**Background**

A pool-equipment brand supplies a large retail chain, which renews its range every year. Pool owners want leaves and insects taken off the surface before they sink, without hoses or a running filter pump. The brand needs a solar robotic pool skimmer: a cordless robot that floats, finds its own way about and collects what it meets. Returns come back to the brand's own service desk.

**Goals**

- Skim at 6 m/min and hold back debris from 0.2 mm.
- Hold 3.5 litres of catch, 0.5 kg wet, and lose none of it when the robot stops or backs off. One person empties it without tools.
- Run 7 hours from a full battery at a mean draw of 7.5 W. In half sun it must still gain charge while it works.
- Follow pool walls. Withstand 100 N pushed inward at a bow corner, and 100 N downward on whatever juts out at the bow.
- Parts that wear in the water can be changed without opening the dry electronics.

**Constraints**

- 50,000 a year.
- At most 500 mm long, 480 mm wide and 220 mm high, for the chain's shelf carton.
- At most 7.5 kg, carried in one hand; the grip takes twice the robot's weight.
- Draws at most 100 mm. Many pools have sun shelves with 80 to 100 mm of water over them, and the robot must not strand there.
- Outdoors in chlorinated water and full sun, 0 to 50 °C; electrics to IP68.
- Charges also from the brand's 18 V mains charger, with a 5.5 x 2.1 mm barrel plug.
- The maker has a toolroom, plastics and metalworking shops and assembly lines with leak testing, and buys castings, rubber, textiles, foam, turned parts, motors, batteries and populated boards.

**Design reasoning**

**How deep should it float?**

I start with the water line, because everything hangs on it. A closed hull of about 380 x 376 mm has a water plane of 0.14 m². At 5.5 kg it would draw 5.5 / 0.14 = 39 mm. That is too shallow to cover a useful propeller, and a wet catch inside it would change its trim. So I let the hull flood and carry the robot on separate sealed volumes. The drawer that holds the catch then hangs in water and hardly loads the boat.

Below a water line 73 mm above the soles, each side float displaces about 0.89 litres (13,600 mm² x 65 mm), the belly float 1.4 and the electronics box 0.66. The immersed plastic, a moulded foam block in the stern and a foam sheet behind each side cover must give the remaining 1.6 litres or so. The draught of 73 mm is therefore an estimate until a tank confirms it. The box and battery sit aft, so I keep the stern light: between the thrusters, the transom and the aft floor are 2.5 mm, where the hull is otherwise 3.5.

**Getting leaves in and keeping them**

The mouth is at the bow, 213 mm wide, with its sill at z = 43, about 30 mm under the surface. For emptying I compare a hatch in the deck with a drawer through the mouth. A hatch of 237 x 200 mm takes 0.047 m² from a panel of 323 x 327 mm, and cuts it from 24 W to about 13 W. In half sun that is below the 7.5 W draw. Cells on the hatch itself would need a lead that flexes at every emptying. With the drawer the panel stays whole and gives about 12 W.

The basket is polypropylene moulded over five polyester cloths with openings of 180 micrometres. A spring tongue in the bay's roof drops 1.8 mm into its collar, and a firm pull frees it. The whole front comes off the basket for tipping out.

Behind the mouth lies a 62 mm flap on a hinge. The inflow holds it down. At rest a foam pad lifts its edge out of the water, and reverse flow shuts it against the front. The water that the thrusters then push forward leaves through two scoops in the sides, which face ahead. A mesh over each inner window keeps unfiltered water from the impellers when the robot runs ahead.

**Two thrusters without a shaft seal**

A single propeller with a rudder cannot turn the robot on the spot in a corner. Two thrusters 306 mm apart can, with one running astern. A dry motor would need a rotating seal in each thruster, and those seals would become the wearing part of the IP68 boundary. I use flooded brushless motors instead, with potted stators and acetal bushes that run in water.

Drag at 0.1 m/s is roughly ½ x 1000 x 0.027 m² x 0.1² = 0.14 N. An impeller of 24 mm pitch at 3,000 rpm moves water at 1.2 m/s without slip, through about 750 mm². With half of that lost to slip, each still gives 0.45 l/s x 0.6 m/s = 0.27 N. Even without slip the thrust is only 1.1 N, and the ideal torque 1.1 x 0.024 / 2π = 0.004 N m. The motor is rated at 0.02 N m, which leaves room for blade drag and leaves.

The bore's top lies only about 9 mm below the water line, so each duct carries a visor over its inlet to keep air out.

**Walls, shelves and hands**

Four toothed acetal wheels on upright 4 mm pins make the robot's widest points and roll along the wall. A push of 100 N acts 6 mm above the lug, so it bends the pin by 600 N mm, or 95 MPa, which is modest for stainless steel. Each bow lug stands square on the hull's round corner and widens from 10 mm at the pin to 18 at the root.

For shelves I fit two acetal bars near the stern, which the owner lowers in four steps of 10 mm. Fully down they reach 113 mm below the surface. They meet the shelf's edge while the nozzles are still over deep water, so the robot can back off.

The handle spans the bow. Carried by it, the robot hangs stern down and drains through the nozzles, and the catch rests in the closed end of the basket. Twice 6.5 kg is 130 N, over 234 mm between the feet. A channel section 10 mm deep would see 54 MPa with free ends. ASA yields near 45, and at roughly half of that when the sun heats it to 80 °C. So the handle's channel is 22 mm deep in the middle and tapers to 10 at the feet. Even without its liner it sees about 11 MPa in the middle if its ends are free, and about 15 at the feet if they are held firmly.

**Plastics for sun and water**

At 50,000 a year nearly every shape is injection moulded. That asks for draft, even walls and few slides. The outer shell is ASA, for the sun. The three sealed floats are hidden, so they are ABS: each is a tub with a lid welded on by hot plate. Control strip, meshes, tapes and flat foams are die cut. Rotor shafts are cold headed.

**One small dry box**

Of the electrics, only one box has to stay dry. It holds six 18650 cells, 11.1 V and 5.2 Ah, and both boards. Its lid compresses a 2 mm O-ring into a groove 1.55 deep, a squeeze of 22%. The motors and the panel plug into three sealed M8 sockets at z = 94, and a membrane vent sits higher still. The charging socket stands on top of its collar, where no water gathers. The panel's lead has two loose turns, so the top can stand beside the hull while it is plugged in.

**Order of assembly and service**

Thrusters and box are built and tested on the bench. Stern foam, thrusters and wheels go into the hull first. The side covers follow, because their screws are driven from inside, before the side floats block them. Then come bar guides, floats and box. The top is plugged in, set on its spigots and screwed from below. Fascia, nozzles and drawer come last.

For service, two screws reached through the grille free a nozzle, and two more free the impeller. The hull stays shut.

**Against the brief**

- Size: 451 x 427 x 205 mm over bow tabs, stern trim, wheels and handle, with the bars drawn in, against 500 x 480 x 220. Met.
- Mass: I rate the robot at 6.5 kg, against 7.5. Met. My sum of the pieces is nearer 5.5.
- Draught: 73 mm at 5.5 kg. Each further 100 g sinks it about 2 mm, so at 6.5 kg it would draw about 93 and the M8 sockets would be awash. With the bars drawn in, 93 is too close to 100 for an estimate, and catch above the water adds to it. To be tested in a tank at its true weight; near 6.5 kg it needs larger floats. Fully lowered, the bars reach 113, which is over the limit on purpose. Does the buyer mean it for lowered bars too?
- Shelves: to be tested. At 6.5 kg the bow itself would meet an 80 mm shelf before the bars do.
- Speed: thrust is ample on paper, 2 x 0.27 = 0.54 N against 0.14, with a clean basket. To be tested, as is the way it follows walls.
- Debris: the cloths stop 0.2 mm, but a gap of about 0.6 mm round the drawer's front lets some water past them. Missed there. A soft lip on the fascia must close it. Below, it must reach aft to the basket's collar, past the finger pockets and the latch, and the drawer's catch must still hold against it.
- Catch: 4.0 litres lie aft of the flap's sweep (225 x 74 x 241 mm), but half of that is above the water line, so leaves must pile up to use it. To be tested with 0.5 kg wet, as is whether the flap keeps them all in. Fill it further and the flap may not shut. Emptying takes no tools: met. Only 4.0 / 2 = 2.0 litres lie under water, and a deeper basket costs belly float: would the buyer accept 2?
- Running time: 57.7 Wh / 7.5 W = 7.7 hours. Met at that mean draw with a new battery; once it has lost a tenth of its capacity, it falls short. So it needs 3 Ah cells: 66.6 Wh last 7 hours until a fifth is gone. With both motors at rated load, 9 W each, it is 3 to 4 hours, so full thrust must stay brief.
- Half sun: 12 W against 7.5 on paper. Heat, the charger and the handle's shade take some of it. To be tested.
- Bow corner: the pin holds, at 166 MPa even with the push at the top of the teeth, against some 205 for soft 316; the moulded wheel and lug are to be tested.
- Bow tab: 100 N at 36 mm ahead of the hull's edge, held by two screws 18 mm behind it, is 100 N per screw. Its tongue, 28 x 6 mm, sees 3,600 / 168 = 21 MPa at that edge, too near the 22 of sun-heated ASA, so it must be thicker or wider. To be tested.
- Handle: to be tested, also with water still draining from the hull. On paper the channel sees 15 MPa at most, against some 22 at which sun-heated ASA yields. How the four screws in its feet bear a forward pull, which tips it, is still to be worked out.
- IP68 and 50 °C: to be tested, above all charging in a hot box. Such cells may usually be charged up to 45 °C, and the box can get hotter. So the charger reads the pack's thermistor and cuts out at 45 °C, without the firmware; that costs charge on hot days.
- Chlorine and sun: not shown. Acetal ages in chlorine, so wheels, bushes and bars need a soak test or another plastic.
- Charger: the plug fits, and 18 V is enough for a pack that is full at 12.6. Met.
- Service: met, since no wet part needs the box opened. Bushes and guide wheels are slow to change, though: the top comes off for both, and for a wheel a side float and a side cover too.

The 93 screws are my other trade-off. They make the robot repairable, and they take time on the line.

**Still open**

The model that follows doesn't have the drawer's lip, the stronger tongue of the bow tab or the 3 Ah cells yet. The missing lip holds up its release, because fine debris slips past without it. The handle and the charger's cut-out must pass their tests first too, because people could get hurt.

design.py (build123d, millimetres) builds the pieces and their assembly, and ends with product, the parts list, where each made piece names the folder of its shop programs. Its other words: bodies: what moves as one, the first standing still; joins: how the copies of a body hold; joints: a tree, each at 0 in the pose drawn; after: joints that move first; holds_by: the pair that keeps a setting, or hand, or load; lifted: off the floor for this move; stops: copies that meet at the end of a range; cables: drawn only; order: each copy with the way it comes from, and how far; show: about six seconds of the product at work; comes_out: pulls right out; limbs: a latch, tab or flap that bends as part of its piece; carries: the load of its use; yearly: how many are made in a year; spec: the ratings, loads, sizes and flows of such a product; drives: what moves each axis; tools: tool points with their payload; balances: it walks, flies, swims or balances; tolerances: datums, sizes and fits that matter, by piece. Part 1 of 3:

FILE: design.py
"""Solar pool skimmer. +x points to the mouth, +y to port, z up from the feet.

Shells are built where they sit in the robot, handed ones for the port side; small pieces that repeat have an origin of their own.
Outlines are lists of corners (u, v) or (u, v, radius); a name that ends in _HALF gives the port half only.
"""
import math
from functools import cache

from build123d import *


WALL, SKIN = 3.5, 2.5  # hull and deck floor; covers
DRAFT, LEAST_DRAFT, SHUT_OFF = 1, 0.6, 2.5  # the last where two parts of a mould shut on each other
GAP = 0.3  # between mouldings
SIDES = (1, -1)  # port, starboard

# Tapping screws: pilot hole, clearance hole and boss by size
PILOT = {2.2: 1.75, 2.9: 2.3, 3.5: 2.8}
CLEAR = {2.2: 2.6, 2.9: 3.4, 3.5: 4.2}
BOSS = {2.2: 5, 2.9: 6.6, 3.5: 7.6}

# Hull
KEEL_Z, BELLY_Z, BELLY_HALF_W = 4, 7, 119
SUNK_Z = BELLY_Z + 2.2  # seat of the screw heads in the belly
BILGE_Z, STERN_Z, HULL_TOP = 6.5, 76, 99
HULL_HALF_W, HULL_BOW, BOW_R = (188, 189.2), 182, 15  # at the bilge and at STERN_Z
# Rows: z, end of the side pods, stern, its half width there and at the pods
HULL_ROWS = [(BILGE_Z, -153, -191, 101, 109), (20, -172, -200, 106, 114), (STERN_Z, -190, -214, 113, 124)]
SEAM_X = -152  # where the stern cover begins
MOUTH_NOTCH_W, SILL_Z = 121, 21
CORNER_X, CORNER_Y = 160, 165  # the hull steps back round the bow wheels
SCOOP_NOTCH = (10, 134, 25)  # from x, to x, down to z
BAY_Y, BAY_TOP, BAY_END = 121, 62, -130
SUCTION_WINDOW = (-73, 30)  # aft of x, down to z
RETURN_WINDOW, RETURN_BAR = (-34, 2, 28, 62), 3  # from the gap beside the side float to the scoop; a mesh covers it
BAFFLES = [(5, 180.4), (138, 177.4)]  # x, inner y; they shut that gap off from the scoop
RAIL_Y = 104
WELLS, WELL_D = [(x, 150) for x in (-50, 40, 125)], 13
WELL_SPIGOT, BOX_SPIGOT, SPIGOT_PLAY = (8, 2), (6.4, 1.5), 0.2  # across and high; they locate the top and the sealed box
FEET, BELLY_FOOT, FOOT_D = [(-128, 172), (150, 172)], (145, 97), 14
THIN_STERN_Y = 120
STERN_RIB_Y = 71
STERN_RIB = [(37, -204.6, 1.2), (46, -209.5, 3), (58, -214, 3.4), (74, -218, 3)]  # z, crest x, half width

# Upper body. Rows: z, stern x, bow x, half width, stern corner (along x, along y), bow corner
FULLNESS = 0.78
CREASE = (128, -221, 174, 180.5, (95, 52), (70, 42))
NECK = (146, -212, 170, 171.5, (86, 38), (60, 34))
DECK_ROWS = [CREASE, NECK, (160, -211.5, 169.5, 171, (86, 38), (60, 34))]
WAIST_Z = 104
WAIST_ROWS = [(WAIST_Z, -220, 166, 178.5, (95, 52), (76, 48)), CREASE]
STERN_ROWS = [(STERN_Z, -221, 160, 168, (100, 58), (70, 42)), (100, -226.5, 166, 177.5, (100, 56), (70, 42)), CREASE]
DECK_TOP, PANEL_Z, PANEL_T = 158, 150, 3
TAPE, TAPES_Y = (280, 15, 0.8), (-147, -49, 49, 147)  # under the panel
RECESS = (-174, 150, 164, (40, 22), (28, 16))
DECK_BOSSES, TOWER_Z = [(x, 152) for x in (-165, -80, 10, 100)], 134
DECK_RIBS_X, DECK_RIBS_Y = (-80, 10, 100), (-75, 0, 75)
ROOF_RIBS_Y = (-90, -40, 40, 90)
JUNCTION, JUNCTION_SIZE = (-110, -125), (36, 22, 10)  # under the panel
ROOF_Z, ROOF_END = 118, -125
CATCH_X, CATCH_ROOT, CATCH_W, CATCH_BITE = 162, 134, 26, 2
KEY_X, KEY_W, KEY_Z = 40, 16, 114.5  # tabs under the roof stop the runners of a drawer that is upside down
REGISTERS_X, REGISTER_Y, REGISTER_RISE = (-110, -15, 80), 60, 4  # ribs of the waist that centre the deck's rim: at the sides, at the bow
DECK_SEAT = (7.8, 2)  # across and deep; the aft towers take the deck's bosses in these
THIN_DECK_X = (-168, 9)  # the deck's floor is only a skin here, which lightens the stern
ARM = [(-146, 126), (-146, 172), (-182, 166, 8), (-204, 152, 4), (-204, 126)]  # carries the stern cover
STERN_SCREW = (-197, 135, 118)  # upright, on the top of its boss
ROOF_WINDOWS, WINDOW_LAND = ((ROOF_END + 4, -80), (-80, 10)), 3  # between the ribs; they lighten the stern
TRAY_WINDOW, LEAD_AT = (-140, -92, 131, 170), (-120, -138)  # over each thruster; the panel's plug and lead pass the one to starboard
BUMP_AT, BUMP_SIZE, BUMP_TURN = (-212.5, 151.5, 104), (9.5, 16.5), (18, -33)
SHOULDER = [(-189.8, 175.5, 78.7), (-177, 175.7, 79), (SEAM_X, 176, 105)]  # x, outer y, top
TRIM_Z, TRIM_SIZE, TRIM_X, TRIM_PEGS = 100, (156, 6.5), (-225.6, -229), (-60, 0, 60)

# Control strip
STRIP_X, STRIP_EDGE_X, STRIP_SLOPE = -193, -176, 18
STRIP_SIZE, STRIP_T = (319, 30), 1
LENS_SIZE = (130, 7)
BUTTON_Y, PORT_Y, BUTTON_D = 92, -102, 17.4  # the power button stands nearer the middle than the charging port
CAPS_Y = (BUTTON_Y, PORT_Y)
COLLAR_D, COLLAR_Z, CAP_BORE, CROWN_T, LEAD_IN = 14.6, 145, 13.8, 1.3, 0.8
BUTTON_RIM = (23, 2)  # a sleeve of the deck traps it on the lid
TETHER_TAB, TETHER_D = (4.5, 2.5), 1.2  # width, and reach beyond the port cover's edge; its cord

# Handle
HANDLE_HALF = [(204, 62, 400), (196, 126, 80), (169, 162, 50), (145, 169)]
ARCH_HALF = [(42, 193, 500), (100, 185.5, 140), (157, 158.3, 40), (190, 158.2), (190, 120)]
CREST_HALF = [(59.1, 205, 150), *ARCH_HALF[2:]]  # the handle's top; its underside lies HANDLE_DEPTH below the arch
HANDLE_DEPTH, HANDLE_WALL, HANDLE_FRONT_WALL = 10, 2.2, 3.6
GRIP_HALF_W, GRIP_INNER_X, GRIP_FLARE = 117, 170, 12  # the opening widens toward the panel
HANDLE_SCREWS = [(163.5, 130), (163, 141.5)]
LINER_SCREWS = [(201, 56, 185.3), (196.2, 103, 177.6)]  # seats of the heads

# Fascia and what it carries
FACE_X, FASCIA_WALL = 200, 3.5
MOUTH_BEVEL = (4, 3.2, 1.4, 2.5)  # beyond the drawer at the sides, above and below, and its depth
FASCIA_HALF = [(181, 20), (181, 111.5), (128, 124.5, 40), (60, 125.5, 200)]
FACETS = [[(200, 140, 78), (200, 134, 28), (189, 181, 78)], [(200, 122, 122), (200, 140, 78), (180, 181, 111)]]  # cheeks
BROW, CHIN = [(200, 121), (192, 125)], [(187, 20.5), (200, 27)]
FASCIA_SCREW = (128, 95)
HOOD_AT, HOOD_SIZE, HOOD_X, HOOD_PEG = (153, 49.5), (45, 22), (190.5, 201), 12
TAB_Y, TAB_W, TAB_X, TAB_Z = 103.5, 49, (184, 222), (15, 27)
TAB_SCREWS, TAB_RIB_Y = [(164, -7.5), (164, 7.5)], 9
TAB_KNUCKLE = (191, 17.8, 5, 3)  # x, z, diameter, and how far it stands out at each side

# Side cover and accent
COVER_PROFILE = [(202.2, 8), (201.9, 35), (200.6, 68), (197.3, 90), (191.8, 105.5), (185, 120)]
COVER_ROWS = {176: [(-182, 12.5, 16), (197, 12.5, 3), (194, 88, 60), (185.4, 113, 7), (-176, 113, 62), (-200, 80, 12)],
              204: [(-172, 25.5, 14), (181, 25.5, 3), (179, 85, 60), (174.3, 99.6, 6), (-176, 99.6, 38), (-191, 78, 12)]}
COVER_EDGE_Y = 181.3
FENCES_X = (-41, 141)  # they close both ends of the passage from the return window to the scoop
RUB_RIB = (-133, 18, 32, 5, 203.8)  # from x, to x, z, width, crest y
ACCENT = [(163, 101, 4), (17, 90, 9), (35, 25, 7), (159, 25, 4), (159, 36.5, 4), (44, 36.5, 3), (31, 79.5, 4), (163, 91, 4)]
FUNNEL = {204.5: [(170, 92), (19.5, 88.6, 7), (37, 26.5, 5), (170, 37)],
          192: [(170, 90.8), (31.5, 79, 4), (44.5, 37, 3), (170, 38)],
          176: [(170, 90.2), (32.1, 78.4, 3.5), (45.1, 37.6, 2.5), (170, 38.6)]}
RAMP = {14: 18.8, 180: -3}  # depth of the scoop's floor along x
OUTLET, OUTLET_Y = [(14, 77), (34, 77), (46, 39), (24, 39)], 196.5
COVER_SCREWS = [(-144, 84), (-80, 50), (-5, 70), (150, 48), (150, 70)]

# Guide wheels
WHEEL_Y, WHEEL_D, WHEEL_T, WHEEL_TEETH = 195, 37, 10, 26
WHEELS = {"bow": (181, 27.5), "stern": (-180, STERN_Z)}  # x, top of the lug
PIN_D, PIN_L = 4, 16  # ISO 8745 grooved pin, half of it in the lug
LUG_T, LUG_W, LUG_END, LUG_RIB = 9.5, 8.4, 3.4, 2.6
BOW_LUG = (5, 9, 15)  # half width at the pin and at the root, and from pin to root

# Thrusters; along their axis from the duct's flange
THRUSTER_X, THRUSTER_Y, THRUSTER_Z = -160, 153, 43
NOZZLE = [(133.5, 67, 7), (181, 67, 7), (181.5, 19, 7), (123.5, 19, 7)]
GRILLE = [(143, 54.5, 4), (166.5, 54.5, 4), (166.5, 30.5, 4), (139.5, 30.5, 4)]
SPOKES = [((158, 66), (156, 53.5)), ((151, 31.5), (149, 20)), ((129.5, 43), (142, 43)), ((165.5, 43), (180.5, 43))]
NOZZLE_FACE, NOZZLE_WALL, GRILLE_END = [(-208, 67), (-191, 19)], 2, -183
NOZZLE_SCREW_R, NOZZLE_SCREW_TURN = 28, 40  # in two corners of the nozzle, reached through its grille
DUCT_FLANGE = (61, 51, 7)
VISOR_L, VISOR_ANGLE = 25, 55  # it roofs the inlet, so that the impeller draws no air
SHROUD_D, SHROUD_L, HUB_D = 42, 26, 24
EAR_X, EAR_SCREW, EAR_T = 27.8, 34, 2.5
TUBE_D, TUBE_END, LEAD_R, LEAD_NOTCH = 8, 9, 7.4, 11  # the motor's plug passes the notch
BUSH = (3, 4.5, 5, 7.5, 0.75)  # flanged plain bush: bore, outside, length, flange, its thickness
BUSH_SEAT, WASHER = 4.43, (3.2, 7, 0.5)  # both seats are reamed in one pass; ISO 7089 M3 takes the thrust astern
STATOR_D, STATOR_Z, STATOR_TEETH = 18, (10.5, 18.5), 9
BELL_D, BELL_Z, BELL_SCREW = 23, (4, 20.5), 7
SHAFT_D, SHAFT_END, CLIP_Z = 2.86, 30.2, 27.5
IMPELLER_D, BLADES, BLADE_Z, BLADE_SWEEP, BLADE_T = 41, 3, (6, 13.8), 84, 2.2

# Floats
FLOAT_WALL, SPIGOT = 3, (1.8, 3)  # a lid's spigot, thick and deep
FLOAT_LIDS = {"side": FLOAT_WALL, "belly": SKIN}
SIDE_FLOAT = [(-107, 123, 5), (148, 123, 5), (148, 177, 5), (14, 177, 4), (8, 180, 4), (-107, 180, 5)]  # narrower behind the scoop
BELLY_FLOAT, BELLY_TOP = [(177.5, 88, 5), (157, 88, 2), (157, 118.8, 5), (-129, 118.8, 5)], 30
BELLY_GATE, SIDE_GATE, WAIST_GATE = (3, 12), (62, 150), (-15, 135)  # the pieces next to these sprues have a dimple for their stumps
FLOAT_SCREWS, FLOAT_RIBS = [(-95, 85), (125, 85)], ((-55, 15, 85), (-55, 0, 55))
STERN_FLOAT_TOP, STERN_FLOAT_X, FOAM_GAP = 73, -149, 0.4  # moulded foam between the hull and the box
COVER_FLOAT, COVER_FLOAT_T = [(-168, 27, 4), (-43, 27, 4), (-43, 70, 4), (-174, 70, 4)], 10  # foam sheet behind each side cover

# Drawer; sizes are half width, half height and corner radius
DRAWER_Z, DRAWER_FACE, COLLAR_X = 73.5, 200.5, (145, 180)
DRAWER, DRAWER_WALL, COLLAR_WALL = (118.5, 43, 9), 2.2, 2
BODY = (116.2, 40.7, 8)
MOUTH, MOUTH_LIP, MOUTH_END = (106.5, 43, 107.5), (38, 33, 48), 178.4  # half width, sill, top; the pull's foot, top and height
COLLAR_RAMP, RUNNER_X = 7, -105
SLEEVE_END, HOOK_Y, HOOK_X, HOOK_W = 174, 65, 163, 10
LOOP, LOOP_EYE = (16, 22), (11, 13)  # the latch of the drawer's front: length and width, and those of its eye
FINGER_POCKET = (185, 198, 8, 30, 38.5)  # beside the latch: from x, to x, from y, to y, up to z
PANES_X, SIDE_PANES_X = [(5, 120), (-120, -13)], [(42, 120), (-39, 37), (-120, -44)]
PANE_Y, PANE_Z, MESH_T, MESH_LAP = (3, 98), (3.5, 25.5), 0.3, 3.5
WEIR_X, WEIR_Z, WEIR_L, WEIR_HALF_W, WEIR_PIN = 176, 41.5, 62, 112, 4.4
WEIR_SHOULDER = (113.8, 10)  # it runs beside the cheek that holds the pivot: half width, length
WEIR_FLOAT, WEIR_BARB, WEIR_JAW = (44, 196, 5), 0.8, (1.6, 186)  # the jaw over each pivot: thick, and the x of its root

# Anti-stranding bars
BAR_X, BAR_Y, BAR_T, BAR_HALF_W, BAR_TOP = -141, 97, 8, 11, 94
BAR_LEG, BAR_BRIDGE, BAR_SPRING = 6.5, 6, (5, 3)  # the stiff leg and the bridge; the spring leg, and its neck
BAR_ROOT, BAR_NECK, BAR_STEP, BAR_STEPS = 76, 12, 10, 4  # the middle of the neck, which the leg turns about, and its length
TOOTH_Z, TOOTH, TOOTH_H, TOOTH_PLAY = 57, 2.2, 2.5, (0.6, 0.4)  # its play in a window, below and above
BAR_LUG = (2.4, 1.8, 5)  # the end stop: thick, wide, high
BAR_FLANGE, BAR_PLAY, BAR_NIB = 2.1, 0.2, (1.5, 1.8)  # beside the stiff leg's grooves; in the hull's slot; its nibs, wide and proud
GUIDE_SCREW_Y = 18.4

# Sealed box and its contents. Rows: z, stern x, bow x, half width
BOX_ROWS = [(13, -185, -136, 94), (68, -201.2, -135.1, 103), (80, -201.5, -134.9, 112), (134, -202.5, -134, 113)]
BOX_Z, LID_Z, BOX_R = BOX_ROWS[0][0], BOX_ROWS[-1][0], 8
BOX_WALL, BOX_NOTCH = 2, (-149, 75, 97)  # the notch clears the bar guides
BOX_FEET = [(-146, 60), (-172, 60)]
FLANGE_W, FLANGE_T, LID_T, LID_SCREW_OUT = 8, 4, 3.2, 4.4
LID_SCREWS_Y, LID_LIP = (-69, -23, 23, 69), (2, 5.5)  # the lip locates and stiffens the lid
CORD_D, GROOVE, GROOVE_OUT = 2, (2.6, 1.55), 0.5  # O-ring 180 x 2
JACK_FLANGE, JACK_THREAD, JACK_RING = (12, 2), 16, (8, 1)  # sealed socket for a 5.5 x 2.1 plug, M8 x 1, on an O-ring
SOCKET_X, SOCKET_Z, SOCKET_HOLE, CABLE_D = (-161, -184), 94, 10.2, 4  # M8 panel sockets, mounting thread M10 x 0.75
SOCKET_FACE, SOCKET_TAIL, PLUG_D, PLUG_ELBOW, PLUG_ARM, PLUG_END = 3, 15, 10, 15.5, 24, 28.5  # from the box's wall
VENT_Z, VENT_HOLE = 111, 12.4  # M12 x 1.5, above the water
BATTERY_X, CELL_D, PACK_L, PAD = -159.5, 18.6, 68, (30, 60, 3)  # six 18650 cells
STRAP_Y, STRAP_Z = 43.5, 76.5
BOARD_Z, BOARD_T = 126, 1.6
MAIN_X, MAIN_SIZE = -160.5, (190, 43)
MAIN_HOLES = [(u, v) for u in (-90, -28, 28, 90) for v in (-17, 17)]
MOTOR_PLUG, PLUGS, PLUG_V = 80, {"solar": -60, "socket": -48, "battery": -12, "control": 64}, -15  # along and across the main board
CONTROL_Y, CONTROL_SIZE = 18, (178, 12)
CONTROL_HOLES = [(-84, 0), (-18, 0), (84, 0)]
SWITCH_H, SWITCH_GAP = 5, 0.7


def rise(length, degrees=DRAFT):
    return abs(length) * math.tan(math.radians(degrees))


def point(axis, level, u, v):
    """A point of the plane square to that axis; u and v run along the other two axes, in the order x, y, z."""
    return Vector({"x": (level, u, v), "y": (u, level, v), "z": (u, v, level)}[axis])


def outline(corners, axis="z", level=0):
    """A closed wire through the corners, rounded where they have a radius."""
    at = [point(axis, level, *c[:2]) for c in corners]
    turns = []
    for k, here in enumerate(at):
        radius = corners[k][2] if len(corners[k]) > 2 else 0
        back, on = (at[k - 1] - here).normalized(), (at[(k + 1) % len(at)] - here).normalized()
        half = math.acos(back.dot(on)) / 2
        leg = radius / math.tan(half)
        turns.append((here + back * leg, here + (back + on).normalized() * (radius / math.sin(half) - radius) if radius else None, here + on * leg))
    edges = []
    for (start, middle, end), following in zip(turns, turns[1:] + turns[:1]):
        if middle is not None:
            edges.append(Edge.make_three_point_arc(start, middle, end))
        if (following[0] - end).length > 1e-6:
            edges.append(Edge.make_line(end, following[0]))
    return Wire(edges)


def inset(corners, by):
    """The same outline, moved inward."""
    at = [Vector(*c[:2]) for c in corners]
    way = math.copysign(1, sum(a.cross(b).Z for a, b in zip(at, at[1:] + at[:1])))
    moved = []
    for k, here in enumerate(at):
        before, after = (here - at[k - 1]).normalized(), (at[(k + 1) % len(at)] - here).normalized()
        new = here + Vector(-before.Y - after.Y, before.X + after.X) * (way * by / (1 + before.dot(after)))
        radius = max(corners[k][2] - by * math.copysign(1, before.cross(after).Z * way), 0.4) if len(corners[k]) > 2 else 0
        moved.append((new.X, new.Y, radius) if radius else (new.X, new.Y))
    return moved


def whole(half, across=1):
    """A port half and its mirror image; across says which of the two coordinates is y."""
    return half + [tuple(-v if k == across else v for k, v in enumerate(c)) for c in reversed(half)]


def rect(u0, u1, v0, v1, radius=0):
    return [(u, v, radius) if radius else (u, v) for u, v in ((u0, v0), (u1, v0), (u1, v1), (u0, v1))]


def oblong(u, v, du, dv):
    return rect(u - du / 2, u + du / 2, v - dv / 2, v + dv / 2, min(du, dv) / 2)


def ruled(wires):
    return Solid.make_loft(list(wires), ruled=True)


def drafted(corners, axis, start, end, draft=DRAFT):
    """The outline at start, carried to end; it narrows by the draft on its way."""
    if not draft:
        return Solid.extrude(Face(outline(corners, axis, start)), point(axis, end - start, 0, 0))
    return ruled([outline(corners, axis, start), outline(inset(corners, rise(end - start, draft)), axis, end)])


def post(u, v, d, axis, start, end, draft=DRAFT):
    """A round boss or hole, d across at start."""
    base = Plane(point(axis, start, u, v), z_dir=point(axis, end - start, 0, 0))
    if not draft:
        return Solid.make_cylinder(d / 2, abs(end - start), base)
    return Solid.make_cone(d / 2, d / 2 - rise(end - start, draft), abs(end - start), base)


def pin(u, v, d, axis, start, end):
    return post(u, v, d, axis, start, end, 0)


def pilot(u, v, size, axis, mouth, end):
    """The cored hole for a tapping screw."""
    return post(u, v, PILOT[size], axis, mouth, end, LEAST_DRAFT)


def block(x0, x1, y0, y1, z0, z1):
    return Solid.make_box(x1 - x0, y1 - y0, z1 - z0, Plane((x0, y0, z0)))


def dimple(x, y, z):
    return post(x, y, 12, "z", z, z - 0.7, 45)


def pair(*shapes):
    """Port features, and the same to starboard."""
    return [s for shape in shapes for s in (shape, shape.mirror(Plane.XZ))]


def creases(shape, above):
    """The edges above that height at which two faces meet at 25 degrees or more."""
    def sharp(edge):
        a, b = (face.normal_at(edge @ 0.5) for face in shape.faces() if any(edge.is_same(other) for other in face.edges()))
        return a.get_angle(b) > 25
    return shape.edges().filter_by(lambda edge: min(v.Z for v in edge.vertices()) > above and sharp(edge))


def plan(z, stern, bow, half, stern_corner, bow_corner, wall=0):
    """An outline of the upper body seen from above: straight sides and full, flowing corners."""
    edges, ends = [], []
    for x, side, way, (along, across) in ((bow - wall, 1, -1, bow_corner), (stern + wall, 1, 1, stern_corner),
                                          (stern + wall, -1, 1, stern_corner), (bow - wall, -1, -1, bow_corner)):
        corner = Vector(x, side * (half - wall), z)
        a, b = (corner - Vector(0, side * (across - 0.8 * wall)), corner + Vector(way * (along - 0.8 * wall), 0))[::-side * way]
        ends.append((a, b))
        edges.append(Edge.make_bezier(a, a + (corner - a) * FULLNESS, b + (corner - b) * FULLNESS, b))
    return Wire([e for k, curve in enumerate(edges) for e in (curve, Edge.make_line(ends[k][1], ends[(k + 1) % 4][0]))])


def flowing(rows, wall=0):
    return ruled(plan(*row, wall) for row in rows)


# ---------------------------------------------------------------- hull
def hull_side(z):
    """The y of the hull's outer side."""
    return HULL_HALF_W[0] + (HULL_HALF_W[1] - HULL_HALF_W[0]) * (z - BILGE_Z) / (STERN_Z - BILGE_Z)


def hull_outline(z, pod, stern, half, root):
    side = hull_side(z)
    return whole([(side + HULL_BOW - HULL_HALF_W[0], side, BOW_R), (pod, side, 5), (pod, root, 4), (stern, half, 12)])


@cache
def hull_body(wall=0):
    bilge, knee, rim = HULL_ROWS
    rows = [bilge, (knee[0] + wall / 2, *knee[1:]), rim, (WAIST_Z + 1, *(x - 0.5 for x in rim[1:3]), *(y + 0.5 for y in rim[3:]))]
    with BuildPart() as body:
        add(ruled([outline(inset(hull_outline(*bilge), wall + 2), "z", KEEL_Z), *[outline(inset(hull_outline(*row), wall), "z", row[0]) for row in rows]]))
        if wall:
            split(bisect_by=Plane.XY.offset(KEEL_Z + wall))
        add(drafted(whole([(BELLY_HALF_W + wall, BELLY_Z + wall), (BELLY_HALF_W + wall + 2, 0)], 0), "x", -240, 240, 0), mode=Mode.SUBTRACT)
    return body.part


@cache
def stern_room():
    """The inside of the hull; astern, where foam backs them, floor and transom are only a skin."""
    return hull_body(WALL) + (hull_body(SKIN) & drafted(rect(-260, STERN_FLOAT_X, -THIN_STERN_Y, THIN_STERN_Y), "z", BELLY_Z + SKIN, WAIST_Z + 2, -DRAFT))


@cache
def hull_notches():
    """What is left out of the hull's rim: the stern, the mouth, the scoops and the bow corners."""
    top = WAIST_Z + 6
    return [drafted(rect(-260, SEAM_X, -230, 230), "z", STERN_Z, top, -SHUT_OFF),
            drafted(rect(170, 230, -MOUTH_NOTCH_W, MOUTH_NOTCH_W), "z", SILL_Z, top, -SHUT_OFF),
            *pair(drafted(rect(*SCOOP_NOTCH[:2], 180, 230), "z", SCOOP_NOTCH[2], top, -SHUT_OFF),
                  drafted(rect(CORNER_X, 230, CORNER_Y, 230), "z", WHEELS["bow"][1], top, -LEAST_DRAFT)),
            block(-260, 230, -230, 230, HULL_TOP, top)]


def nozzle_window():
    return drafted(inset(NOZZLE, -0.7), "x", THRUSTER_X - 2, -260, -LEAST_DRAFT)


def inboard(gap=GAP):
    """All that lies inside the hull's port side, and a gap more."""
    return drafted([(140, -30), (hull_side(-30) + gap, -30), (hull_side(120) + gap, 120), (140, 120)], "x", -240, 240, 0)


def on_side(x, z, side, out=0):
    """A place on the hull's side, with its z outward."""
    lean = math.degrees(math.atan2(hull_side(1) - hull_side(0), 1))
    return Pos(x, side * (hull_side(z) + out), z) * Rot(X=-side * (90 + lean))


def return_window():
    """Two panes, and the bed of their mesh."""
    x0, x1, z0, z1 = RETURN_WINDOW
    panes = [drafted(rect(*span, z0, z1, 3), "y", 184.6, 230, -DRAFT) for span in ((x0, (x0 + x1 - RETURN_BAR) / 2), ((x0 + x1 + RETURN_BAR) / 2, x1))]
    return (drafted(inset(rect(*RETURN_WINDOW, 1), -MESH_LAP - GAP), "y", 186, 230, -DRAFT) - inboard(-2 * MESH_T)) + panes


def spigot(x, y, z, size):
    """A short pilot with a pointed rim."""
    d, high = size
    return post(x, y, d, "z", z, z + high - 0.6, LEAST_DRAFT) + post(x, y, d - 0.1, "z", z + high - 0.6, z + high, 40)


def spigot_seats(x, y, z, size):
    """A round seat to port, and one to starboard that is longer across the robot."""
    d, deep = size[0] + SPIGOT_PLAY, size[1] + SPIGOT_PLAY
    return [post(x, y, d, "z", z, z + deep, LEAST_DRAFT), drafted(oblong(x, -y, d, d + 1), "z", z, z + deep, LEAST_DRAFT)]


def wells(wall=0):
    """The deep screw wells, and the hollows under the thrusters' bosses."""
    deep = [post(x, y, WELL_D + 2 * wall, "z", KEEL_Z, WAIST_Z - SKIN + wall) for x, y in WELLS]
    x, half, top = THRUSTER_X + EAR_SCREW, 2.25 + 0.7 * wall, THRUSTER_Z - EAR_T / 2 - 9 * (1 - wall / SKIN)
    return deep + [drafted(rect(x - half, x + half, y - half, y + half, half - 0.5), "z", KEEL_Z, top) for y in (THRUSTER_Y + EAR_X, THRUSTER_Y - EAR_X)]


def fascia_bosses():
    """y and z of the bosses that carry the fascia, and the x of their faces."""
    return [(*FASCIA_SCREW, FACE_X - 7), (*HOOD_AT, HOOD_X[0] - SKIN)]


def box_screw_seats():
    return [post(x, y, 8, "z", BELLY_Z, BELLY_Z + WALL + 0.2) for x, y in BOX_FEET]


def fascia_pilots():
    return [pilot(y, z, 2.9, "x", x, 177.5) for y, z, x in fascia_bosses()]


def cover_screw_holes():
    return [post(x, z, CLEAR[2.9] + 0.1, "y", 192, 184) for x, z in COVER_SCREWS]


def stern_lug():
    x, z = WHEELS["stern"]
    root, end = hull_side(z) - 2, WHEEL_Y + LUG_END
    lug = [(x - LUG_W / 2, root), (x + LUG_W / 2, root), (x + LUG_W / 2, end, 3), (x - LUG_W / 2, end, 3)]
    pocket = rect(x - LUG_W / 2 + LUG_RIB, x + LUG_W / 2 - LUG_RIB, root, WHEEL_Y - 4)
    return drafted(lug, "z", z, z - LUG_T) - drafted(pocket, "z", z - LUG_T, z - 3)


def bow_lug():
    """It takes the blows of the pool's wall: it stands square on the hull's round corner, and both its ribs spread into it."""
    (x, z), (eye, root, reach) = WHEELS["bow"], BOW_LUG
    turn = math.degrees(math.atan2(x - HULL_BOW + BOW_R, WHEEL_Y - HULL_HALF_W[0] + BOW_R))
    lug = [(-root, -reach), (root, -reach), (eye, eye, eye - 0.5), (-eye, eye, eye - 0.5)]
    near, far = PIN_D / 2 + LUG_RIB, reach - WALL
    pocket = whole([(eye + (root - eye) * (eye + v) / (eye + reach) - LUG_RIB, -v, 2) for v in (far, near)], 0)
    return Pos(x, WHEEL_Y) * Rot(Z=-turn) * (drafted(lug, "z", z, z - LUG_T) - drafted(pocket, "z", z - LUG_T, z - 3))


def bar_slot():
    """Two nibs run in the grooves of the bar's stiff leg and hold it, so that a pinch moves the spring leg alone."""
    half, (wide, proud), top = BAR_T / 2 + BAR_PLAY, BAR_NIB, BELLY_Z + WALL + 1
    y = BAR_Y + BAR_HALF_W - BAR_LEG + BAR_FLANGE + BAR_PLAY
    slot = drafted(rect(BAR_X - half, BAR_X + half, BAR_Y - BAR_HALF_W - BAR_PLAY, BAR_Y + BAR_HALF_W + BAR_PLAY), "z", 0, top, 0)
    return slot - [drafted(rect(BAR_X + s * (half - proud), BAR_X + s * (half + 1), y, y + wide), "z", 0, top, 0) for s in SIDES]


def make_hull():
    floor, belly = KEEL_Z + WALL, BELLY_Z + WALL
    with BuildPart() as hull:
        add(hull_body())
        # ledge under the stern cover, and the two ribs that prop it
        add(ruled([plan(STERN_Z - SKIN, *STERN_ROWS[0][1:], 0.3), plan(*STERN_ROWS[0])]) & block(-260, SEAM_X - 10, -200, 200, 0, 100))
        add(pair(ruled(outline([(crest, STERN_RIB_Y - 0.9), (crest, STERN_RIB_Y + 0.9), (crest + 6, STERN_RIB_Y + half), (crest + 6, STERN_RIB_Y - half)], "z", z)
                       for z, crest, half in STERN_RIB)))
        add(stern_room(), mode=Mode.SUBTRACT)
        # walls round the bow wheels, and the lugs of all four
        add(pair(drafted([(CORNER_X - 3.6, CORNER_Y - 3.6), (181, CORNER_Y - 3.6), (181, CORNER_Y), (CORNER_X, CORNER_Y), (CORNER_X, 187), (CORNER_X - 3.6, 187)],
                         "z", floor - 1, HULL_TOP, LEAST_DRAFT)))
        for lug in (bow_lug(), stern_lug()):
            add(pair(lug - hull_body(WALL / 2)))
        add(hull_notches(), mode=Mode.SUBTRACT)
        # the drawer's bay: side walls and end stop
        add(pair(drafted(rect(BAY_END - 2, 180.5, BAY_Y - 1.6, BAY_Y + 1.6), "z", belly - 1, BAY_TOP, LEAST_DRAFT)))
        add(drafted(rect(BAY_END - 2.4, BAY_END + 0.3, -72, 72), "z", belly - 1, 48, LEAST_DRAFT))
        add(pair(drafted(rect(BAY_END - 4, SUCTION_WINDOW[0], BAY_Y - 3, BAY_Y + 3), "z", SUCTION_WINDOW[1], BAY_TOP + 1, -DRAFT),
                 *[drafted(rect(x - 6, x + 6, BAY_Y - 3, BAY_Y + 3), "z", z - 6, BAY_TOP + 1, -DRAFT)
                   for x, z in COVER_SCREWS if x > 0 and z < BAY_TOP]), mode=Mode.SUBTRACT)
        # baffles, wells, bosses and feet
        add(pair(*[drafted(rect(x - 1.9, x + 1.9, y, HULL_HALF_W[0] + 2), "z", floor - 1, HULL_TOP, LEAST_DRAFT) & inboard(-1) for x, y in BAFFLES]))
        ear = (THRUSTER_X + EAR_SCREW, THRUSTER_Y + EAR_X)
        add(pair(drafted(rect(ear[0] - 2.6, ear[0] + 2.6, ear[1], HULL_HALF_W[0] - 1.5), "z", floor - 1, THRUSTER_Z - 4, LEAST_DRAFT)))
        add(pair(*wells(SKIN), *[post(x, y, 13, "z", belly - 1.5, BOX_Z) for x, y in BOX_FEET],
                 *[post(x, TAB_Y + y, BOSS[2.9] + 0.4, "z", belly - 1, SILL_Z) for x, y in TAB_SCREWS],
                 *[post(y, z, BOSS[2.9] + 0.4, "x", 181.5, x) for y, z, x in fascia_bosses()],
                 *[post(x, y, FOOT_D, "z", KEEL_Z + 1, 0, 3) - post(x, y, FOOT_D - 5, "z", 0, KEEL_Z + 1, 3) for x, y in FEET],
                 post(*BELLY_FOOT, FOOT_D, "z", BELLY_Z + 1, 0, 3) - post(*BELLY_FOOT, FOOT_D - 5, "z", 0, BELLY_Z + 1, 3)))
        add(pair(spigot(*WELLS[0], WAIST_Z, WELL_SPIGOT), spigot(*BOX_FEET[1], BOX_Z, BOX_SPIGOT)))
        add(pair(*wells(), nozzle_window(), return_window(), *box_screw_seats(), bar_slot()), mode=Mode.SUBTRACT)
        add([dimple(*BELLY_GATE, belly), *pair(dimple(*SIDE_GATE, floor))], mode=Mode.SUBTRACT)
        # screw and pin holes
        sunk = FLOAT_SCREWS + [(BAR_X, BAR_Y + s * GUIDE_SCREW_Y) for s in SIDES]
        add(pair(*[post(x, y, 6.4, "z", BELLY_Z, SUNK_Z) + pin(x, y, CLEAR[2.9], "z", BELLY_Z, belly + 1) for x, y in sunk]), mode=Mode.SUBTRACT)
        add(pair(*[pin(x, y, CLEAR[3.5], "z", WAIST_Z - 5, WAIST_Z + 3) for x, y in WELLS], *[pin(x, y, CLEAR[2.9], "z", belly, BOX_Z + 2) for x, y in BOX_FEET],
                 *[pilot(THRUSTER_X + EAR_SCREW, THRUSTER_Y + s * EAR_X, 2.9, "z", THRUSTER_Z, THRUSTER_Z - 12) for s in SIDES],
                 *[pilot(x, TAB_Y + y, 2.9, "z", SILL_Z, belly) for x, y in TAB_SCREWS],
                 *fascia_pilots(), *cover_screw_holes(),
                 *[pin(x, WHEEL_Y, PIN_D - 0.04, "z", z - PIN_L / 2, z + 1) for x, z in WHEELS.values()]), mode=Mode.SUBTRACT)
    return hull.part


# ---------------------------------------------------------------- upper body
def hood_room(wall=0):
    """The roof of the drawer's bay, seen from below."""
    return drafted(whole([(BAY_Y + wall, ROOF_Z + wall), (BAY_Y + wall + 0.6, WAIST_Z - 3)], 0), "x", ROOF_END - 5, 200, 0)


def towers(wall=0):
    return [post(x, y, 11 + 2 * wall, "z", WAIST_Z, TOWER_Z - SKIN + wall) for x, y in DECK_BOSSES]


def stern_opening():
    return drafted(rect(-260, SEAM_X, -230, 230), "z", WAIST_Z, 150, -LEAST_DRAFT)


def box_opening():
    return drafted(rect(-260, ROOF_END, -BAY_Y - 4.5, BAY_Y + 4.5), "z", WAIST_Z, 150, -LEAST_DRAFT)


def registers():
    """Ribs that rise from the waist's wall into the deck's rim, whose slope leads it in."""
    z, _, bow, half = CREASE[:4]
    places = [*(Pos(x, half) for x in REGISTERS_X), Pos(bow, REGISTER_Y) * Rot(Z=-90)]
    rib = drafted(rect(-1, 1, -8, 0), "z", WAIST_Z + 1, z + REGISTER_RISE, LEAST_DRAFT)
    return pair(*[place * rib & (flowing(WAIST_ROWS, 1) + flowing(DECK_ROWS, SKIN + 0.25)) for place in places])


def deck_seats():
    """Round to port; to starboard longer across the robot."""
    (x, y), (d, deep) = DECK_BOSSES[0], DECK_SEAT
    bores = [post(x, y, d, "z", TOWER_Z, TOWER_Z + deep, -10), drafted(oblong(x, -y, d, d + 1), "z", TOWER_Z, TOWER_Z + deep, -10)]
    return [collar - bore for collar, bore in zip(pair(post(x, y, d + 5, "z", TOWER_Z - 1, TOWER_Z + deep)), bores)]


def make_waist_frame():
    x, y, z = STERN_SCREW
    with BuildPart() as frame:
        add(flowing(WAIST_ROWS))
        add((flowing(WAIST_ROWS, SKIN) & block(-250, 250, -250, 250, WAIST_Z + SKIN, 200)) - hood_room(SKIN), mode=Mode.SUBTRACT)
        # ribs over the roof, from tower to tower and lengthwise
        add([drafted(rect(u - 1.1, u + 1.1, -v + 4, v - 4), "z", WAIST_Z + 1, CREASE[0] - 1) for u, v in DECK_BOSSES[1:]])
        add([drafted(rect(ROOF_END + 4, CATCH_X - 2, v - 1, v + 1), "z", ROOF_Z + 1, CREASE[0] - 1) for v in ROOF_RIBS_Y])
        add([drafted(rect(CATCH_ROOT - 3, CATCH_ROOT - 1, ROOF_RIBS_Y[0], ROOF_RIBS_Y[-1]), "z", ROOF_Z + 1, CREASE[0] - 1),
             *pair(drafted(rect(DECK_BOSSES[-1][0], CATCH_ROOT - 2, CATCH_W / 4 - 1, CATCH_W / 4 + 1), "z", ROOF_Z + 1, CREASE[0] - 1))])  # they root the catch
        add(registers())
        add([hood_room(), stern_opening(), box_opening()], mode=Mode.SUBTRACT)
        add(pair(drafted(rect(KEY_X - 2, KEY_X, RAIL_Y - KEY_W / 2, RAIL_Y + KEY_W / 2), "z", ROOF_Z + 1, KEY_Z)))
        # arms and bosses for the stern cover, towers under the deck, bosses over the hull's wells
        add(pair(drafted(ARM, "z", WAIST_Z, WAIST_Z + SKIN, 0), post(x, y, BOSS[2.9] + 0.6, "z", WAIST_Z + 1, z),
                 drafted(rect(x - 1, ROOF_END - 10, y - 8.5, y - 6.3), "z", WAIST_Z + 1, z - 4, LEAST_DRAFT),
                 drafted(rect(x - 1, x + 1, y - 7, y - 2), "z", WAIST_Z + 1, z - 4, LEAST_DRAFT),
                 post(*WELLS[0], WELL_SPIGOT[0] + 5, "z", WAIST_Z + 1, WAIST_Z + WELL_SPIGOT[1] + SKIN),
                 *towers(SKIN), *[post(u, v, BOSS[3.5], "z", WAIST_Z + 1, WAIST_Z + 14) for u, v in WELLS]))
        add(deck_seats())
        add(pair(*towers(), *[pin(u, v, CLEAR[3.5], "z", TOWER_Z - 5, TOWER_Z) for u, v in DECK_BOSSES],
                 *[pilot(u, v, 3.5, "z", WAIST_Z, WAIST_Z + 12) for u, v in WELLS],
                 pilot(x, y, 2.9, "z", z, z - 12)), mode=Mode.SUBTRACT)
        add([*pair(drafted(rect(*TRAY_WINDOW, 6), "z", WAIST_Z, WAIST_Z + SKIN, 0)), *spigot_seats(*WELLS[0], WAIST_Z, WELL_SPIGOT)], mode=Mode.SUBTRACT)
        lands = (-BAY_Y, *ROOF_RIBS_Y, BAY_Y)
        add([drafted(inset(rect(*xs, *ys, WINDOW_LAND + 4), WINDOW_LAND), "z", ROOF_Z, ROOF_Z + SKIN, 0)
             for xs in ROOF_WINDOWS for ys in zip(lands, lands[1:])], mode=Mode.SUBTRACT)
        # the spring tongue that clicks into the drawer's collar
        with BuildSketch(Plane.XY.offset(ROOF_Z)):
            with Locations((CATCH_ROOT, 0)):
                Rectangle(CATCH_X + 5 - CATCH_ROOT, CATCH_W + 4, align=(Align.MIN, Align.CENTER))
                Rectangle(CATCH_X + 3.5 - CATCH_ROOT, CATCH_W, align=(Align.MIN, Align.CENTER), mode=Mode.SUBTRACT)
        extrude(amount=SKIN, mode=Mode.SUBTRACT)
        tip = DRAWER_Z + DRAWER[1] - CATCH_BITE
        with BuildSketch(Plane.XZ):
            Polygon((CATCH_X - 3.5, ROOF_Z), (CATCH_X - 1.4, tip), (CATCH_X - 0.4, tip), (CATCH_X + 3.5, ROOF_Z), align=None)
        extrude(amount=CATCH_W / 2, both=True)
    return frame.part


def bumps(wall=0):
    """The two rounded fenders on the stern's corners."""
    with BuildPart() as bump:
        with BuildSketch():
            Ellipse(BUMP_SIZE[0] - wall, BUMP_SIZE[1] - 1.8 * wall)
            split(bisect_by=Plane.YZ)
        revolve(axis=Axis.Y)
    return pair(Pos(BUMP_AT) * Rot(Z=BUMP_TURN[1]) * Rot(X=BUMP_TURN[0]) * bump.part.solid())


def stern_span():
    """The stern cover's length; its top and bottom edges lean in for draft."""
    return drafted(rect(-200, 200, STERN_Z + 0.05, CREASE[0] - 0.05), "x", SEAM_X - GAP, -235, 0.55)


def shoulders(wall=0):
    """They roof the side pods, and rise to the side covers."""
    rows = SHOULDER[1:] if wall else SHOULDER
    return pair(ruled(outline(rect(115, y - wall, STERN_Z - 6, top - 1.4 * wall), "x", x) for x, y, top in rows))


def shoulder_plates():
    return pair(drafted(rect(160, COVER_EDGE_Y - GAP, STERN_Z - 6, SHOULDER[-1][2]), "x", SEAM_X, SEAM_X - GAP - SKIN, 0))


def stern_screw_hole():
    x, y, z = STERN_SCREW
    return pin(x, y, CLEAR[2.9], "z", z - 0.1, z + SKIN) + post(x, y, 6.4, "z", z + SKIN - 0.1, CREASE[0] + 8, -DRAFT)


def make_stern_cover():
    x, y, z = STERN_SCREW
    with BuildPart() as cover:
        add(flowing(STERN_ROWS))
        add([*bumps(), *shoulders(), *shoulder_plates()])
        add([flowing(STERN_ROWS, SKIN + 0.1), *bumps(SKIN), *shoulders(SKIN)], mode=Mode.SUBTRACT)
        add(stern_span(), mode=Mode.INTERSECT)
        # two flanged lugs that lie on the waist frame's bosses
        lug = [(y - 7, z - 0.2), (y + 7, z - 0.2), (y + 7, z + 6), (y + 4.8, z + 6), (y + 4.8, z + SKIN + 0.2), (y - 4.8, z + SKIN + 0.2), (y - 4.8, z + 6), (y - 7, z + 6)]
        add(pair(drafted(lug, "x", x - 25, x + 5, 0.5) & flowing(STERN_ROWS, 1)))
        add(pair(stern_screw_hole()), mode=Mode.SUBTRACT)
        # seat and peg holes of the trim bar
        add([drafted(oblong(0, TRIM_Z, TRIM_SIZE[0] + 0.6, TRIM_SIZE[1] + 0.6), "x", TRIM_X[0], TRIM_X[1], 0),
             *[pin(v, TRIM_Z, 3.6 if v else 3.1, "x", TRIM_X[1], -220) for v in TRIM_PEGS]], mode=Mode.SUBTRACT)
    return cover.part


def make_trim_bar():
    with BuildPart() as bar:
        with BuildSketch(Plane.YZ.offset(TRIM_X[0])):
            with Locations((0, TRIM_Z)):
                SlotOverall(*TRIM_SIZE)
        extrude(amount=TRIM_X[1] - TRIM_X[0])
        fillet(bar.faces().sort_by(Axis.X)[0].edges(), 1.5)
        add([post(y, TRIM_Z, 3, "x", TRIM_X[0], TRIM_X[0] + 3) for y in TRIM_PEGS])
    return bar.part


STRIP_Z = DECK_TOP - rise(STRIP_EDGE_X - STRIP_X, STRIP_SLOPE)
STRIP = Pos(STRIP_X, 0, STRIP_Z) * Rot(Y=-STRIP_SLOPE)  # the middle of the control strip's face


def foot_outline(aft):
    """The room of the handle's port foot in plan, from x = aft forward."""
    flare = GRIP_FLARE * (GRIP_INNER_X - aft) / (GRIP_INNER_X - RECESS[1])
    return [(aft, GRIP_HALF_W + flare), (GRIP_INNER_X, GRIP_HALF_W), (200, GRIP_HALF_W), (200, 200), (aft, 200)]


@cache
def deck_body(wall=0):
    slope = rise(STRIP_EDGE_X + 240, STRIP_SLOPE) + 0.35 * wall
    side_view = [(-240, 100), (-240, DECK_TOP - slope), (STRIP_EDGE_X + wall, DECK_TOP, 10), (163, DECK_TOP, 16), (185, 133), (185, 100)]
    with BuildPart() as body:
        add(flowing(DECK_ROWS, wall))
        add(drafted(inset(side_view, wall), "y", -200, 200, 0), mode=Mode.INTERSECT)
        # the panel's recess and the seats of the handle's feet
        sunk = PANEL_Z - WALL * wall / SKIN
        add(ruled([plan(sunk, *RECESS, -wall), plan(DECK_TOP + 1, *RECESS, -wall - 0.6)]), mode=Mode.SUBTRACT)
        if not wall:
            fillet(creases(body.part, NECK[0] + 0.5).filter_by_position(Axis.Z, PANEL_Z + 1, 200), 2)
        add(pair(drafted(inset(foot_outline(HANDLE_HALF[-1][0]), -GAP - wall), "z", sunk, DECK_TOP + 1, -DRAFT)), mode=Mode.SUBTRACT)
    return body.part


def tether_notch(wider):
    """The room of the port cover's tab, from the cover's middle aft."""
    width, reach = TETHER_TAB
    return rect(-BUTTON_D / 2 - reach - wider, 0, -width / 2 - wider, width / 2 + wider, 1.5)

def make_deck():
    ceiling = PANEL_Z - WALL
    with BuildPart() as deck:
        add(deck_body())
        add(deck_body(SKIN), mode=Mode.SUBTRACT)
        add(drafted(rect(*THIN_DECK_X, -DECK_BOSSES[0][1] + 6, DECK_BOSSES[0][1] - 6, 10), "z", ceiling, PANEL_Z - SKIN, 60), mode=Mode.SUBTRACT)
        # ribs and bosses under the panel
        add([drafted(rect(x - 1, x + 1, -DECK_BOSSES[0][1], DECK_BOSSES[0][1]), "z", ceiling + 1.5, ceiling - 8) for x in DECK_RIBS_X])
        add([drafted(rect(-120, 140, y - 1, y + 1), "z", ceiling + 1.5, ceiling - 8) for y in DECK_RIBS_Y])
        add(pair(*[post(x, y, BOSS[3.5] + 0.4, "z", ceiling + 1.5, TOWER_Z) for x, y in DECK_BOSSES]))
        add(pair(*[pilot(x, y, 3.5, "z", TOWER_Z, ceiling + 1) for x, y in DECK_BOSSES],
                 *[pin(x, y, CLEAR[2.9], "z", ceiling - 1, PANEL_Z + 1) for x, y in HANDLE_SCREWS]), mode=Mode.SUBTRACT)
        with BuildSketch(Plane.XY.offset(ceiling)):
            with Locations(JUNCTION):
                RectangleRounded(JUNCTION_SIZE[0] + 3, JUNCTION_SIZE[1] + 3, 3)
        extrude(amount=WALL, mode=Mode.SUBTRACT)
        # bed of the control strip, with the holes for lens, button and charging port
        across = STRIP_SIZE[1] * math.cos(math.radians(STRIP_SLOPE)) + 0.8
        add(drafted(oblong(STRIP_X + 0.15, 0, across, STRIP_SIZE[0] + 0.6), "z", 140, 165, 0) & STRIP * block(-30, 30, -180, 180, -STRIP_T, 5), mode=Mode.SUBTRACT)
        trap = LID_Z + LID_T + BUTTON_RIM[1] + GAP  # the sleeve over the button's rim
        add(post(STRIP_X, BUTTON_Y, BUTTON_RIM[0] + 0.4, "z", trap, 160, -LEAST_DRAFT) & STRIP * block(-30, 30, -180, 180, -30, -STRIP_T - 0.5))
        add([drafted(oblong(STRIP_X + 0.8, 0, 4.4, LENS_SIZE[0] - 3), "z", 140, 165, 0), post(STRIP_X, BUTTON_Y, BUTTON_D + 2.4, "z", trap, 165, LEAST_DRAFT),
             pin(STRIP_X, PORT_Y, BUTTON_D + 4, "z", 140, 165), Pos(STRIP_X, PORT_Y) * drafted(tether_notch(1.5), "z", 140, 165, 0)], mode=Mode.SUBTRACT)
    return deck.part


def make_solar_panel():
    with BuildPart() as panel:
        add(Solid.extrude(Face(plan(PANEL_Z, *RECESS, 0.6)), (0, 0, PANEL_T)))
        with BuildSketch(Plane.XY.offset(PANEL_Z)):  # potted junction box
            with Locations(JUNCTION):
                RectangleRounded(*JUNCTION_SIZE[:2], 2)
        extrude(amount=-JUNCTION_SIZE[2])
    return panel.part


def make_panel_tape():
    """Acrylic foam, sticky on both faces; it lets panel and deck grow differently in the sun."""
    with BuildPart() as tape:
        with BuildSketch():
            RectangleRounded(*TAPE[:2], 3)
        extrude(amount=TAPE[2])
    return tape.part


STRIP_HOLE_D, STRIP_SLOT = BUTTON_D + 1.6, (LENS_SIZE[0] + 0.4, LENS_SIZE[1] + 0.4)
STRIP_NOTCH = rect(PORT_Y - TETHER_TAB[0] / 2 - 0.8, PORT_Y + TETHER_TAB[0] / 2 + 0.8, 0, BUTTON_D / 2 + TETHER_TAB[1] + 1.3, 1.5)


def make_control_strip():
    with BuildPart() as strip:
        with BuildSketch():
            SlotOverall(*STRIP_SIZE)
            SlotOverall(*STRIP_SLOT, mode=Mode.SUBTRACT)
            with Locations(*[(y, 0) for y in CAPS_Y]):
                Circle(STRIP_HOLE_D / 2, mode=Mode.SUBTRACT)
            add(Face(outline(STRIP_NOTCH)), mode=Mode.SUBTRACT)
        extrude(amount=STRIP_T)
    return strip.part


def make_light_lens():
    with BuildPart() as lens:
        with BuildSketch():
            SlotOverall(*LENS_SIZE)
        extrude(amount=STRIP_T + 0.8)
        fillet(lens.faces().sort_by(Axis.Z)[-1].edges(), 0.7)
        with BuildSketch():  # light guide
            SlotOverall(LENS_SIZE[0] - 5, 2.4)
        extrude(amount=-3)
    return lens.part


def strip_face(lift):
    """The control strip's face, raised by lift, as seen from the lid."""
    return Plane(Pos(0, 0, STRIP_Z - LID_Z + lift) * Rot(Y=-STRIP_SLOPE))


def cap():
    """A silicone cap whose skirt is stretched over a collar of the lid, and stands on the lid; its crown slopes with the strip."""
    with BuildPart() as part:
        add(pin(0, 0, BUTTON_D, "z", LID_T, 30))
        split(bisect_by=strip_face(0.4), keep=Keep.BOTTOM)
        fillet(part.faces().sort_by(Axis.Z)[-1].edges(), 0.6)
        add([pin(0, 0, CAP_BORE, "z", 0, 30).split(strip_face(0.4 - CROWN_T), Keep.BOTTOM),
             post(0, 0, CAP_BORE + 2 * LEAD_IN, "z", LID_T, LID_T + 2 * LEAD_IN, 30)], mode=Mode.SUBTRACT)
    return part.part


def make_power_button():
    with BuildPart() as button:
        add(post(0, 0, 5.2, "z", 25, BOARD_Z + SWITCH_H + SWITCH_GAP - LID_Z))  # its stem reaches the switch
        split(bisect_by=strip_face(0), keep=Keep.BOTTOM)
        add([cap(), pin(0, 0, BUTTON_RIM[0], "z", LID_T, LID_T + BUTTON_RIM[1]) - pin(0, 0, BUTTON_D - 1, "z", 0, 30)])
    return button.part


def make_port_cover():
    top = STRIP_Z - LID_Z
    with BuildPart() as cover:
        add(cap())
        add(drafted(oblong(1, 0, 2, 7), "z", top, top + 3.6, 2))  # grip
        add(drafted(tether_notch(0), "z", top - 7, 30, 0).split(strip_face(0.2), Keep.BOTTOM) - pin(0, 0, BUTTON_D - 1.6, "z", 0, 30))  # the tether's tab
    return cover.part


# ---------------------------------------------------------------- handle
def below_arch(depth, half=ARCH_HALF):
    return drafted(inset(whole(half, 0), depth), "x", 130, 220, 0)


def handle_plan(wall=0):
    corners = inset(whole(HANDLE_HALF), wall)
    return drafted([(min(c[0], HANDLE_HALF[-1][0] + HANDLE_WALL), *c[1:]) if len(c) == 2 else c for c in corners], "z", PANEL_Z - 1, 207, LEAST_DRAFT)


def handle_hollow(wall=0):
    """The sloping face toward the panel: the recess, flared."""
    stern, bow, half, stern_corner, bow_corner = RECESS
    rows = [(PANEL_Z - 2, bow + 0.2, half + 0.6, bow_corner), (178 - wall / 3, GRIP_INNER_X - 1, half + 2.6, (40, 28)),
            (208, GRIP_INNER_X + 1.5, half + 3.3, (40, 28))]
    return ruled(plan(z, stern, x, y, stern_corner, corner, -wall) for z, x, y, corner in rows)


def handle_feet(wall=0):
    """The two feet in plan; they stand inside the deck's neck."""
    if wall:
        neck = ruled([plan(PANEL_Z - 2, *NECK[1:], 0.7 + wall), plan(196, *NECK[1:], 1.3 + wall)])
    else:
        neck = flowing([(PANEL_Z - 2, *NECK[1:]), (196, NECK[1], NECK[2] + 0.6, NECK[3] + 0.6, *NECK[4:])], 0.7)
    return pair(neck & drafted(inset(foot_outline(135), wall), "z", PANEL_Z - 2, 196, LEAST_DRAFT if wall > 0 else -LEAST_DRAFT))


def grip_opening():
    corners = inset(whole(ARCH_HALF, 0), HANDLE_DEPTH)[:2]
    fall = (ARCH_HALF[1][1] - ARCH_HALF[2][1]) / (ARCH_HALF[2][0] - ARCH_HALF[1][0])
    sections = []
    for x, half in [*foot_outline(135)[:2], (GRIP_INNER_X + 6, GRIP_HALF_W)]:
        shoulder = corners[1][1] - fall * (half - corners[1][0])
        sections.append(outline(whole([corners[0], (*corners[1][:2], 60), (half, shoulder, 9), (half + 1, 135)], 0), "x", x))
    return ruled(sections)


@cache
def handle_room():
    return (handle_plan(HANDLE_FRONT_WALL) & below_arch(HANDLE_WALL, CREST_HALF)) - handle_hollow(HANDLE_WALL + 0.2)


@cache
def handle_clear():
    """All that lies under the handle and outside its feet."""
    return below_arch(HANDLE_DEPTH) - handle_feet() - (handle_hollow(HANDLE_WALL + 0.2) - grip_opening())


def make_handle():
    tip = HANDLE_HALF[-1][0]
    with BuildPart() as handle:
        add(handle_plan())
        add(below_arch(0, CREST_HALF), mode=Mode.INTERSECT)
        fillet(creases(handle.part, PANEL_Z + 5).filter_by_position(Axis.X, tip + 2, 220), 2)
        add(handle_hollow(), mode=Mode.SUBTRACT)
        aft = creases(handle.part, PANEL_Z + 5).filter_by_position(Axis.X, tip + 0.5, GRIP_INNER_X + 2)
        fillet(aft.filter_by_position(Axis.Y, 1 - RECESS[2], RECESS[2] - 1), 1.5)
        split(bisect_by=Plane.XY.offset(PANEL_Z))
        # hollow from below, but for the walls and bosses of the feet
        walls = [outer - inner for outer, inner in zip(handle_feet(), handle_feet(HANDLE_WALL))]
        bosses = [drafted([(x - 3, y - 3, 2.9), (x + 4.9, y - 3), (x + 4.9, y + 3), (x - 3, y + 3, 2.9)], "z", PANEL_Z - 1, 185, -LEAST_DRAFT)
                  for x, y in HANDLE_SCREWS]
        add(handle_room() - walls - pair(*bosses), mode=Mode.SUBTRACT)
        add(handle_clear(), mode=Mode.SUBTRACT)
        add(pair(*[pilot(x, y, 2.9, "z", PANEL_Z, 175) & handle_room() for x, y in HANDLE_SCREWS]), mode=Mode.SUBTRACT)
        add(pair(*liner_screw_holes()), mode=Mode.SUBTRACT)
    return handle.part


def liner_screw_holes():
    return [pin(y, z, 4.6, "x", x, 240) + pin(y, z, CLEAR[2.2], "x", x - 2.9, x) for x, y, z in LINER_SCREWS]


def liner_pilots():
    return [pilot(y, z, 2.2, "x", x, x - 11) for x, y, z in LINER_SCREWS]


def make_handle_liner():
    with BuildPart() as liner:
        add(below_arch(HANDLE_DEPTH - 2.7))
        add([drafted(rect(x - 12, x + 1, s * y - 2.8, s * y + 2.8), "z", z - 8, z + 3) & below_arch(HANDLE_WALL + 0.2)
             for x, y, z in LINER_SCREWS for s in SIDES])  # lugs
        add(handle_plan(HANDLE_FRONT_WALL + 0.1), mode=Mode.INTERSECT)
        add([below_arch(HANDLE_DEPTH), handle_hollow(HANDLE_WALL + 0.5), *handle_feet(-1.6), *pair(block(100, 220, 142, 220, 100, 200))], mode=Mode.SUBTRACT)
        add(pair(*liner_pilots()), mode=Mode.SUBTRACT)
    return liner.part


# ---------------------------------------------------------------- fascia
def facet(points, wall):
    """The plane through three points, facing forward, moved in by the wall."""
    a, b, c = map(Vector, points)
    normal = (b - a).cross(c - a).normalized()
    return Plane(a, z_dir=normal if normal.X > 0 else -normal).offset(-wall)


@cache
def fascia_body(wall=0):
    corners = inset(whole(FASCIA_HALF, 0), wall)
    if wall:  # open toward the side covers
        corners = [(c[0] + math.copysign(8, c[0]), c[1] - 2 * (c[1] > 50)) if len(c) == 2 else c for c in corners]
    cheeks = [[(x, s * y, z) for x, y, z in points] for points in FACETS for s in SIDES]
    bevels = [[(a[0], 0, a[1]), (a[0], 1, a[1]), (b[0], 0, b[1])] for a, b in (BROW, CHIN)]
    with BuildPart() as body:
        add(drafted(corners, "x", 128, FACE_X - wall, LEAST_DRAFT))
        for points in cheeks + bevels:
            split(bisect_by=facet(points, wall), keep=Keep.BOTTOM)
        if not wall:
            front = body.edges().filter_by(lambda edge: min(v.X for v in edge.vertices()) > 175)
            fillet(front.filter_by(lambda edge: abs(edge.center().Y) < 178 and edge.center().Z > CHIN[1][1] + 3), 3)
    return body.part


def drawer_outline(size, smaller=0):
    half_w, half_h, radius = size
    return inset(rect(-half_w, half_w, DRAWER_Z - half_h, DRAWER_Z + half_h, radius), smaller)


def hood_outline():
    return oblong(*HOOD_AT, *HOOD_SIZE[::-1])


@cache
def fascia_clear():
    """What the fascia leaves free behind it: waist frame, hull, tabs and wheels."""
    waist = flowing([(100, -220, 164.7, 178.2, (95, 52), (77, 49)), CREASE], -GAP)
    return [waist, block(100, 184, -200, 200, 0, 60), block(100, 136, -200, 200, 0, 140),
            *pair(drafted(rect(TAB_Y - TAB_W / 2 - GAP, TAB_Y + TAB_W / 2 + GAP, 10, TAB_Z[1] + GAP), "x", 202, 180, -DRAFT),
                  drafted(rect(WHEEL_Y - WHEEL_D / 2 - 0.5, 200, 10, WHEELS["bow"][1] + WHEEL_T + 2), "x", 202, 180, -DRAFT))]


def mouth_bevel():
    """It frames the mouth, and leads the drawer in."""
    (half_w, half_h, radius), (aside, above, below, depth) = DRAWER, MOUTH_BEVEL
    rim = rect(-half_w - aside, half_w + aside, DRAWER_Z - half_h - below, DRAWER_Z + half_h + above, radius + 2)
    return ruled([outline(drawer_outline(DRAWER, -0.5), "x", FACE_X - depth), outline(rim, "x", FACE_X + 0.1)])
